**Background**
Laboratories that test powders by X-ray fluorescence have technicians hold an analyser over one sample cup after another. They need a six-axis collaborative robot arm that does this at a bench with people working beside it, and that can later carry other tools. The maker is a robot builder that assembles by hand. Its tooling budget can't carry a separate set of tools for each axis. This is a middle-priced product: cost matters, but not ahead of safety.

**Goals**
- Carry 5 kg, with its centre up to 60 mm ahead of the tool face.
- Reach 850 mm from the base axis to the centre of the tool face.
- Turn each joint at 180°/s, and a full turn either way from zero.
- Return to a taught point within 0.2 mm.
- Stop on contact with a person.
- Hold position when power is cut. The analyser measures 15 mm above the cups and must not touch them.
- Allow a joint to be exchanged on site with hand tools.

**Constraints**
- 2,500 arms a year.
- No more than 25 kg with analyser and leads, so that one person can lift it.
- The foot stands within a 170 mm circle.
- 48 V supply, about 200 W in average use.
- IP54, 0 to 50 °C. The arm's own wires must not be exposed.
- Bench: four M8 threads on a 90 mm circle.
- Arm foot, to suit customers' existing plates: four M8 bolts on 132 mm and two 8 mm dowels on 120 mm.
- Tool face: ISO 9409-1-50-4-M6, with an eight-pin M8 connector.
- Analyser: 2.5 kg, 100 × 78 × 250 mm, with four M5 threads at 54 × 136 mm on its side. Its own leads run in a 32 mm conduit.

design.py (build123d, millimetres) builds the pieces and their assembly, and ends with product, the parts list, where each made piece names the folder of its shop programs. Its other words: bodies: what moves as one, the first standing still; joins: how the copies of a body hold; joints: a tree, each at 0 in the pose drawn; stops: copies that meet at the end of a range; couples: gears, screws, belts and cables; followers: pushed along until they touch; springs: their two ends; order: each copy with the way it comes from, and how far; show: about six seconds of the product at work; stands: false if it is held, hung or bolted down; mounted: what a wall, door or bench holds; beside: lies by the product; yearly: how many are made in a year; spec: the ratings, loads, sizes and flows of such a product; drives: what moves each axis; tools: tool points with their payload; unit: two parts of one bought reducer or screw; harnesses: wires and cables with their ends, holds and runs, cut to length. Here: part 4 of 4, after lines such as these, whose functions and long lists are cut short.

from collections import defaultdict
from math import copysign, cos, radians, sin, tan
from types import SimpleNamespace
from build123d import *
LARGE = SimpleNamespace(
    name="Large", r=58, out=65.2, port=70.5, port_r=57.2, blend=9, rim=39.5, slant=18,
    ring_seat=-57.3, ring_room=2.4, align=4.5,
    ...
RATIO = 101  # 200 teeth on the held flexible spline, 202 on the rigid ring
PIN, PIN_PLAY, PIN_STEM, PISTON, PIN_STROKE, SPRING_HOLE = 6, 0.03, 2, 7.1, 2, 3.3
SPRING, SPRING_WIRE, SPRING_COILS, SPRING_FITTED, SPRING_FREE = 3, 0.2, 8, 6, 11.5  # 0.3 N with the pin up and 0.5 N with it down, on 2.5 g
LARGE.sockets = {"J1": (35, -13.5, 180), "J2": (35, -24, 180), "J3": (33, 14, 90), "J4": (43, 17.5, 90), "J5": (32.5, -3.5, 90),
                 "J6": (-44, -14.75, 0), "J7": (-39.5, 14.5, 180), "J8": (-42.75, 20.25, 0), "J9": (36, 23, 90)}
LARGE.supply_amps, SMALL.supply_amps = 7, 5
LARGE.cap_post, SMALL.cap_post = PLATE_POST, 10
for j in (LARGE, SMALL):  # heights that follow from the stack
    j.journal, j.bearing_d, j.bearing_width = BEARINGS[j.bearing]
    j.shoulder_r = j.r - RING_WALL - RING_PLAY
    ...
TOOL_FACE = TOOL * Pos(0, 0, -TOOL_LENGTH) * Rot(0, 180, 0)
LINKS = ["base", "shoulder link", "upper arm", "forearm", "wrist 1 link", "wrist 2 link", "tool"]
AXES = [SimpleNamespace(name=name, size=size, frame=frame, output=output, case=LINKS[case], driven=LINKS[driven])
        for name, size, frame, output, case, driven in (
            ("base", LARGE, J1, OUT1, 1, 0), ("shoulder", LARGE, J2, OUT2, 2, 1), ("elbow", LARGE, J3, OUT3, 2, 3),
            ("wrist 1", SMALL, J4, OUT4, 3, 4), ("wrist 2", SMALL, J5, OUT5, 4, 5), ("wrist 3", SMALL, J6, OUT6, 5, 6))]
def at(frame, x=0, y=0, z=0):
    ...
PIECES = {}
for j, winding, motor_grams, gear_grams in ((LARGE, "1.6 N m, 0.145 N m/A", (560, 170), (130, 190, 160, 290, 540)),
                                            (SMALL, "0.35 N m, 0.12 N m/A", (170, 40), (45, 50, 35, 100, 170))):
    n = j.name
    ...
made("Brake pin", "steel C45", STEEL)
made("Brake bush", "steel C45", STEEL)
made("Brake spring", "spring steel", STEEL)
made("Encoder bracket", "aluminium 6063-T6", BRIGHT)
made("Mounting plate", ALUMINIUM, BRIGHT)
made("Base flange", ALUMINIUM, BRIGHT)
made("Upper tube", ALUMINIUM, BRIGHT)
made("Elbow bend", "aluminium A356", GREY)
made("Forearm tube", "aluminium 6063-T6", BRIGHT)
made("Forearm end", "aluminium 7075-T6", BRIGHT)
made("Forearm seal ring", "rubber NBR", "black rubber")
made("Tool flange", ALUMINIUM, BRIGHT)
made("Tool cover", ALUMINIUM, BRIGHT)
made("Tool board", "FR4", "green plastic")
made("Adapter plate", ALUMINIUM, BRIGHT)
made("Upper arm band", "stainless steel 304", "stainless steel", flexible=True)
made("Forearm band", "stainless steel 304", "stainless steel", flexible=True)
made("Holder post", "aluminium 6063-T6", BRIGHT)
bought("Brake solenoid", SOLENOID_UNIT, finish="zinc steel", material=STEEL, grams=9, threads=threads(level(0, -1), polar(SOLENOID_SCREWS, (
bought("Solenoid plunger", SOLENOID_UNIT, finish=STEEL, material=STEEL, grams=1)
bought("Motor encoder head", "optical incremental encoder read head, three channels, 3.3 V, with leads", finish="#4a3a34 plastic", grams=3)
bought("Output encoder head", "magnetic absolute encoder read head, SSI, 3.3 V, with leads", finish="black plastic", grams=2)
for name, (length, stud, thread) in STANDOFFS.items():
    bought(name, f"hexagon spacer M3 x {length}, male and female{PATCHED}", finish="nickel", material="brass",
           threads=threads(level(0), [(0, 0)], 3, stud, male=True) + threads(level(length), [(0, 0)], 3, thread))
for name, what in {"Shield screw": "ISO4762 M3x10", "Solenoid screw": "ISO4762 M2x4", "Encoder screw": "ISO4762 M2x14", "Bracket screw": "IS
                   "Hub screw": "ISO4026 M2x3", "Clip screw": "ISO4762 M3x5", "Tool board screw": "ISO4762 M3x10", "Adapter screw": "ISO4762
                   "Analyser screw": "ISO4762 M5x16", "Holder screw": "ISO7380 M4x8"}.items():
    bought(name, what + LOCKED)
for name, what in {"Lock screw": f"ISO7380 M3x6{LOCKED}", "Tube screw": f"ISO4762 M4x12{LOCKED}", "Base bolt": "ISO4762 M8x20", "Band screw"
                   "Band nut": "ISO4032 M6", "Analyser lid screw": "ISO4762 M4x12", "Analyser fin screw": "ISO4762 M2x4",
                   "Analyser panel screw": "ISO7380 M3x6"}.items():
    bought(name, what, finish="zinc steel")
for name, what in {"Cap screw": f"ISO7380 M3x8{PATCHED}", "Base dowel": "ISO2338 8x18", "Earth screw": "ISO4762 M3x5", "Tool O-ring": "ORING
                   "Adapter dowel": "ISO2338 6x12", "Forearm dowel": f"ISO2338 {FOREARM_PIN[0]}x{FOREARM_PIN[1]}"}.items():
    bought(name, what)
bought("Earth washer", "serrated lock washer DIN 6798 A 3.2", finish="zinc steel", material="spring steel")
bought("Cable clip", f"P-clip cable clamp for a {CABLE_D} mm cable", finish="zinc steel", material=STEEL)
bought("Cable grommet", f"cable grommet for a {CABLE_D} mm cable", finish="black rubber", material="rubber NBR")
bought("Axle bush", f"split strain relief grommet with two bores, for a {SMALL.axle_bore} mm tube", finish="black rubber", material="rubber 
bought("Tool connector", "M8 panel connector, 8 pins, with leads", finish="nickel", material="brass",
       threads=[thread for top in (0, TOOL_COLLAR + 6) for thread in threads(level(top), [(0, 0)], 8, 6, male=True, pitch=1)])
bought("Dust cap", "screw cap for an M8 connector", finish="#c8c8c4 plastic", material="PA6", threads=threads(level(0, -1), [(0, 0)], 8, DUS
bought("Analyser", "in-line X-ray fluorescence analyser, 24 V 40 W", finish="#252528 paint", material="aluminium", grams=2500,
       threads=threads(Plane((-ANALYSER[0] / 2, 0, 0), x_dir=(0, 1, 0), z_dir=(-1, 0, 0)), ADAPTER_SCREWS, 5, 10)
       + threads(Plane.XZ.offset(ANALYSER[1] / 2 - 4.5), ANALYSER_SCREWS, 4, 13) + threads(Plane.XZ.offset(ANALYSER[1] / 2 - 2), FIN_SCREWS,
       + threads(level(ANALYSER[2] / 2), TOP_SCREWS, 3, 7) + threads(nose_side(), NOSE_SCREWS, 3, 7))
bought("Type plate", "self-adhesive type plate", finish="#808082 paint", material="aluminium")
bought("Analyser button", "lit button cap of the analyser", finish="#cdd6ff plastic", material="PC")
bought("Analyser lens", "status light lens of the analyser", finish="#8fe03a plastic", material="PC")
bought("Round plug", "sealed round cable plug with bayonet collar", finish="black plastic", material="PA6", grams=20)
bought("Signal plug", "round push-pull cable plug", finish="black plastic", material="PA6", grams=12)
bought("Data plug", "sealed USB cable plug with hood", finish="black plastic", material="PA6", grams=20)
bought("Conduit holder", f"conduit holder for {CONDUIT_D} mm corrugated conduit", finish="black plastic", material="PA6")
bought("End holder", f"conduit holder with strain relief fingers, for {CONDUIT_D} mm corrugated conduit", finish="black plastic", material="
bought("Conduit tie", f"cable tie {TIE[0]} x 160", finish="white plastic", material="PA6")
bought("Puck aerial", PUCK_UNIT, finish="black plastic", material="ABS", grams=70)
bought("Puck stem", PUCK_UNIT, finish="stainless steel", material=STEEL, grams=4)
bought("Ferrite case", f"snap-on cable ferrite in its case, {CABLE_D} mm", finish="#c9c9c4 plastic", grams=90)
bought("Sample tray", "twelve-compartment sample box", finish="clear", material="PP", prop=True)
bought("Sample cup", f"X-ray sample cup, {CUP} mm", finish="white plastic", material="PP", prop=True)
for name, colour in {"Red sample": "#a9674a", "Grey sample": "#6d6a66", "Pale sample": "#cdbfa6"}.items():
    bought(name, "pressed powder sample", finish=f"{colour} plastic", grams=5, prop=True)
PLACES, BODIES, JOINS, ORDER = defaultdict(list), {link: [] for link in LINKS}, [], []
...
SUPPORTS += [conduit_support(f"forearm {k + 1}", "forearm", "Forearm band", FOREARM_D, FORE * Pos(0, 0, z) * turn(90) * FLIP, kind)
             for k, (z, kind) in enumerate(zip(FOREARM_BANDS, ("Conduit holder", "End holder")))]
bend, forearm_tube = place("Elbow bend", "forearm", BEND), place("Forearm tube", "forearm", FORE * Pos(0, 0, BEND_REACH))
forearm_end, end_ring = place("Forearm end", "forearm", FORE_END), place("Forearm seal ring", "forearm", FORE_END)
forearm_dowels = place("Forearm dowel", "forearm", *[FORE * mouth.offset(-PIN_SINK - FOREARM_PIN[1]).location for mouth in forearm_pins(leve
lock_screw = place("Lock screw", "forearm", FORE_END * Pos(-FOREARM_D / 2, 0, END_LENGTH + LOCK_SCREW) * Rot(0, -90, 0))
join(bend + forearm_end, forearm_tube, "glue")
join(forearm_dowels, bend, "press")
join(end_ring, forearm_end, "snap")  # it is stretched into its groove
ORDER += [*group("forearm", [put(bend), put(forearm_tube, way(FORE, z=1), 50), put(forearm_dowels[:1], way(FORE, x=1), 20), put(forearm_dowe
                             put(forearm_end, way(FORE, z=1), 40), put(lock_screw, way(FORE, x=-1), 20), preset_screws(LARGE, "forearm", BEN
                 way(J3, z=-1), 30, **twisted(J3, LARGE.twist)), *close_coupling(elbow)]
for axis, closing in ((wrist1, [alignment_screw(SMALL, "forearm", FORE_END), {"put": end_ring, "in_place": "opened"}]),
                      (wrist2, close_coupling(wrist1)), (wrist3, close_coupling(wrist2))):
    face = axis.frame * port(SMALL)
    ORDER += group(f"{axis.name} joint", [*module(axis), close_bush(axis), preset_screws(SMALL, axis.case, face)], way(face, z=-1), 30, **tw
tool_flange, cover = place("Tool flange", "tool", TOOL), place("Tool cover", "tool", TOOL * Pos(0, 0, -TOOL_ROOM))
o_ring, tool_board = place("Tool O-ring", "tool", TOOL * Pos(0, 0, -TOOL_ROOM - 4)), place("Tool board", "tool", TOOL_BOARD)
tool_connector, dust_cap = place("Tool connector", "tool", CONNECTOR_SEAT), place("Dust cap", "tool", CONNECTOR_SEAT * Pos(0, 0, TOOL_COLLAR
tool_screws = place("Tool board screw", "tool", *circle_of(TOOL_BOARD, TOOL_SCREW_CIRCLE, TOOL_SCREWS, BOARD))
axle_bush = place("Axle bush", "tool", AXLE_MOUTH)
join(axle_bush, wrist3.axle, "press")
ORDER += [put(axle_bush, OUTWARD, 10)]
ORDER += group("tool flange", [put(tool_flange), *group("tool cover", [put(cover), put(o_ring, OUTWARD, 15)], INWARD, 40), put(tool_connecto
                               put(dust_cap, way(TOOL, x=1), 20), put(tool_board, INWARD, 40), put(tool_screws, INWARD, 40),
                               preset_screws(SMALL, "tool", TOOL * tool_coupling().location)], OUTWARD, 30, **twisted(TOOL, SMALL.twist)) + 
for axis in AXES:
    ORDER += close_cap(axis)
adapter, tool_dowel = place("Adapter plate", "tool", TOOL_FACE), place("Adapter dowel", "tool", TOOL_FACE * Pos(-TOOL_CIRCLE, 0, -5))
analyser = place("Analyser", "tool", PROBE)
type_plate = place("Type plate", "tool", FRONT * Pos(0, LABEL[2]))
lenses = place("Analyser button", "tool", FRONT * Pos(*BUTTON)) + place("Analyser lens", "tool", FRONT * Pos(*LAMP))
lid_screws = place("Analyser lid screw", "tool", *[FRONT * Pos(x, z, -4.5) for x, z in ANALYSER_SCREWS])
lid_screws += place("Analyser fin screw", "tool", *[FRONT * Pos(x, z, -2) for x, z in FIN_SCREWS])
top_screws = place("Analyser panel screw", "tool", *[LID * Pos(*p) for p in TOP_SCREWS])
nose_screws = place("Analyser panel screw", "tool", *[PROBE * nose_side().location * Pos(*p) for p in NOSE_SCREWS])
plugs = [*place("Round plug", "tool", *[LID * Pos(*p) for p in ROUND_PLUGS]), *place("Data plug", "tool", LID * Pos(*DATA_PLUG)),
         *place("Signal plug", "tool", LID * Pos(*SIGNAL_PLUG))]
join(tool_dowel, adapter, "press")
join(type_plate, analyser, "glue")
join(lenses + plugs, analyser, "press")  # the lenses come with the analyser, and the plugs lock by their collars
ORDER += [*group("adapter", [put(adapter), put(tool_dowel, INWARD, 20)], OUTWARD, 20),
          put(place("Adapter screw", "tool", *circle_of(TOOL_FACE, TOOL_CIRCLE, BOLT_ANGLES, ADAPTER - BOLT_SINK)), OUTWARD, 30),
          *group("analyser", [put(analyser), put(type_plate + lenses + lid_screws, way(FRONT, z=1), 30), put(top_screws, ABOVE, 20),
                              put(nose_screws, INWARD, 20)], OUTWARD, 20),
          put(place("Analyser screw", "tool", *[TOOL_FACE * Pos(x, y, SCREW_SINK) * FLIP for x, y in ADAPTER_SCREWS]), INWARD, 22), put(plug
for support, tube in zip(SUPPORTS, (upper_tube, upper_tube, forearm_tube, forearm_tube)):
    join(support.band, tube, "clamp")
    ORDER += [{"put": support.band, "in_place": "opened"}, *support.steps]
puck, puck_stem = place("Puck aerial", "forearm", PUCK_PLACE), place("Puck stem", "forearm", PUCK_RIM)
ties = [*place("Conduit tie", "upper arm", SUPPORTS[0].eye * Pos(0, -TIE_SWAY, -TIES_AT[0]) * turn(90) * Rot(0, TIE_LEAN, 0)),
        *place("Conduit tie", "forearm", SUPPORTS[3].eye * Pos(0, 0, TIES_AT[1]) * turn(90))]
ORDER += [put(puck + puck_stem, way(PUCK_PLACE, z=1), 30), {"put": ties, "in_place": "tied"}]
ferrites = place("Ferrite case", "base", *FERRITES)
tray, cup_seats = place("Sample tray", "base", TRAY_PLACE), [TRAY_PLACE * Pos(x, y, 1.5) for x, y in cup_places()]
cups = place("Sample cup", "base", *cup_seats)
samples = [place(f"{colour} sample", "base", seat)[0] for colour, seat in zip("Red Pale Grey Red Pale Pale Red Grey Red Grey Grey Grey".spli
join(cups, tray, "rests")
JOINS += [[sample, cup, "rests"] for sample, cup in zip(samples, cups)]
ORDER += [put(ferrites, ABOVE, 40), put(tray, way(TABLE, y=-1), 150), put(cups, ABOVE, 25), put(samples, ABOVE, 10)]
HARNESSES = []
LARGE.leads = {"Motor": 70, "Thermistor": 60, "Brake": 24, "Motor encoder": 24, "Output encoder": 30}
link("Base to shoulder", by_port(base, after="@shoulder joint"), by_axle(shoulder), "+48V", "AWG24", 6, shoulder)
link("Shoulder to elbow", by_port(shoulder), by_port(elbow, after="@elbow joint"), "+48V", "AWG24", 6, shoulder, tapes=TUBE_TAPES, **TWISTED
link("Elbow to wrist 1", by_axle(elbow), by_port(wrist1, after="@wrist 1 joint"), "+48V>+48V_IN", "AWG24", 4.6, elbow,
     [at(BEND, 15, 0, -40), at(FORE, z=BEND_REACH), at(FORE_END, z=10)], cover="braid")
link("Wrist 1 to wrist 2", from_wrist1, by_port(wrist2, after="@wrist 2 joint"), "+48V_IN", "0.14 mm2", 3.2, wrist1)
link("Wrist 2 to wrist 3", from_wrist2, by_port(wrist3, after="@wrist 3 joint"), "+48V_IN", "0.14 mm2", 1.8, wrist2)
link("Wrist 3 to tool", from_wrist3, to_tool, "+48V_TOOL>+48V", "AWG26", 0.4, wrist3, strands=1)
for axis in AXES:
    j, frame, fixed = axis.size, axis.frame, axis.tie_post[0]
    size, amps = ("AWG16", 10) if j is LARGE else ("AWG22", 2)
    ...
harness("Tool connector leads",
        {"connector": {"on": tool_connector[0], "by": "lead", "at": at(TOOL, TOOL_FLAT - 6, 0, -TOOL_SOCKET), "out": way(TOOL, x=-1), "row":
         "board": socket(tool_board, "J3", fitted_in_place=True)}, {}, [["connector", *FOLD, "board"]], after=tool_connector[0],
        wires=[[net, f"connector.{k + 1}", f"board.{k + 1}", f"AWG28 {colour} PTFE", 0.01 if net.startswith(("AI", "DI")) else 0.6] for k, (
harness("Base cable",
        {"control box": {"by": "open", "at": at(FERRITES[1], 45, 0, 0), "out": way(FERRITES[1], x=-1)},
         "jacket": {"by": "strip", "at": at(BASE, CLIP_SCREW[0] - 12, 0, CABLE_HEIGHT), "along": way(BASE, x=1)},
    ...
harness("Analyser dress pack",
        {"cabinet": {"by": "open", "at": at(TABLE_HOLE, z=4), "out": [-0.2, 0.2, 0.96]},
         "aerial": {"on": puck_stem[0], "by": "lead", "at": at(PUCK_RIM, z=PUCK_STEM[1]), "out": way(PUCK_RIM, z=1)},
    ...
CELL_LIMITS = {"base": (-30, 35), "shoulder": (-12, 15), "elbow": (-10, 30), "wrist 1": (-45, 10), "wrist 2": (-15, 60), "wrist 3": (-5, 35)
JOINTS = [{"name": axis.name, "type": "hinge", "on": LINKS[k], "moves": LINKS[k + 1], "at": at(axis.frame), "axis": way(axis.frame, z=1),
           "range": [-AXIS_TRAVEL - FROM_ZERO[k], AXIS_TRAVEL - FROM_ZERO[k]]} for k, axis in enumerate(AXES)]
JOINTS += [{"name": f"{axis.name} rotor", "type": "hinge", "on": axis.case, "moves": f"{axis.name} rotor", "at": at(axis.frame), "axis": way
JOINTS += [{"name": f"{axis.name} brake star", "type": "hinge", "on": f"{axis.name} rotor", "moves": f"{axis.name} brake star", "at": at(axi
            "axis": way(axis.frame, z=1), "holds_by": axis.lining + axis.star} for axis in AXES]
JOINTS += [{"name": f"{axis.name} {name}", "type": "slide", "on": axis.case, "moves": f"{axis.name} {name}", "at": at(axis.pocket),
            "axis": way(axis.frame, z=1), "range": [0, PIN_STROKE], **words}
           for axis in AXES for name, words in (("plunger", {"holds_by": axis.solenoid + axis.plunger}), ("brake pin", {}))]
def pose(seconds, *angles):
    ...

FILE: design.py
product = {
    "name": "Six-axis collaborative robot arm, 5 kg, 850 mm, with analyser",
    "yearly": 2500,
    "pieces": PIECES,
    "bodies": BODIES,
    "joins": JOINS,
    "joints": JOINTS,
    "stops": [{"joint": f"{axis.name} plunger", "at": end, "between": axis.plunger + axis.solenoid} for axis in AXES for end in (0, PIN_STROKE)],
    "followers": [{"joint": f"{axis.name} brake pin", "between": axis.pin + axis.plunger, "toward": 1} for axis in AXES],
    "springs": [{"copy": axis.spring[0], "from": [axis.case, at(axis.pocket)], "to": [f"{axis.name} brake pin", at(axis.pocket, z=SPRING_FITTED)]} for axis in AXES],
    "couples": [{"follows": f"{axis.name} rotor", "drive": axis.name, "ratio": RATIO if axis.case == LINKS[k] else -RATIO,
                 "between": axis.cam + (axis.spline if axis.case == LINKS[k] else axis.flexspline), "unit": True} for k, axis in enumerate(AXES)],
    # Rated: the mean torque that each gear size permits. Analyser and adapter are 3 kg of the 5 kg payload, and don't come on top of it.
    "drives": [{"joint": axis.name, "by": axis.stator + axis.rotor, "rated": 108 if axis.size is LARGE else 11, "peak": 150 if axis.size is LARGE else 28,
                "speed": 180, "brake": True} for axis in AXES],
    "tools": [{"on": tool_flange[0], "at": at(TOOL_FACE), "payload_kg": 5}],
    "harnesses": HARNESSES,
    "order": ORDER,
    "show": [pose(1, -1.6, -3.3, -1.9, -5.2, 0, 0), pose(0.6, 2.8, -2.9, -2.3, -5.2, 0, 0), pose(1.5, 35, 14, 20, -30, -12, 30),
             pose(2, -30, -8, 28, 8, 45, 10), pose(1.5, 0, 0, 0, 0, 0, 0), {"move": {f"{axis.name} plunger": PIN_STROKE for axis in AXES}, "seconds": 0.3}],
    "stands": False,
    "mounted": mount,  # by four M8 bolts that belong to the table
    "beside": tray,
    # 18.4 kg of arm; my estimate for mounting plate, adapter, analyser and dress pack is 4 kg.
    "spec": {"grams": 22400, "volts": 48, "watts": 200, "ip": 54, "celsius": [0, 50], "mates": [[tool_flange[0], "PCD 50"], [base_flange[0], "PCD 132"]],
             "cell_limits": CELL_LIMITS},
}
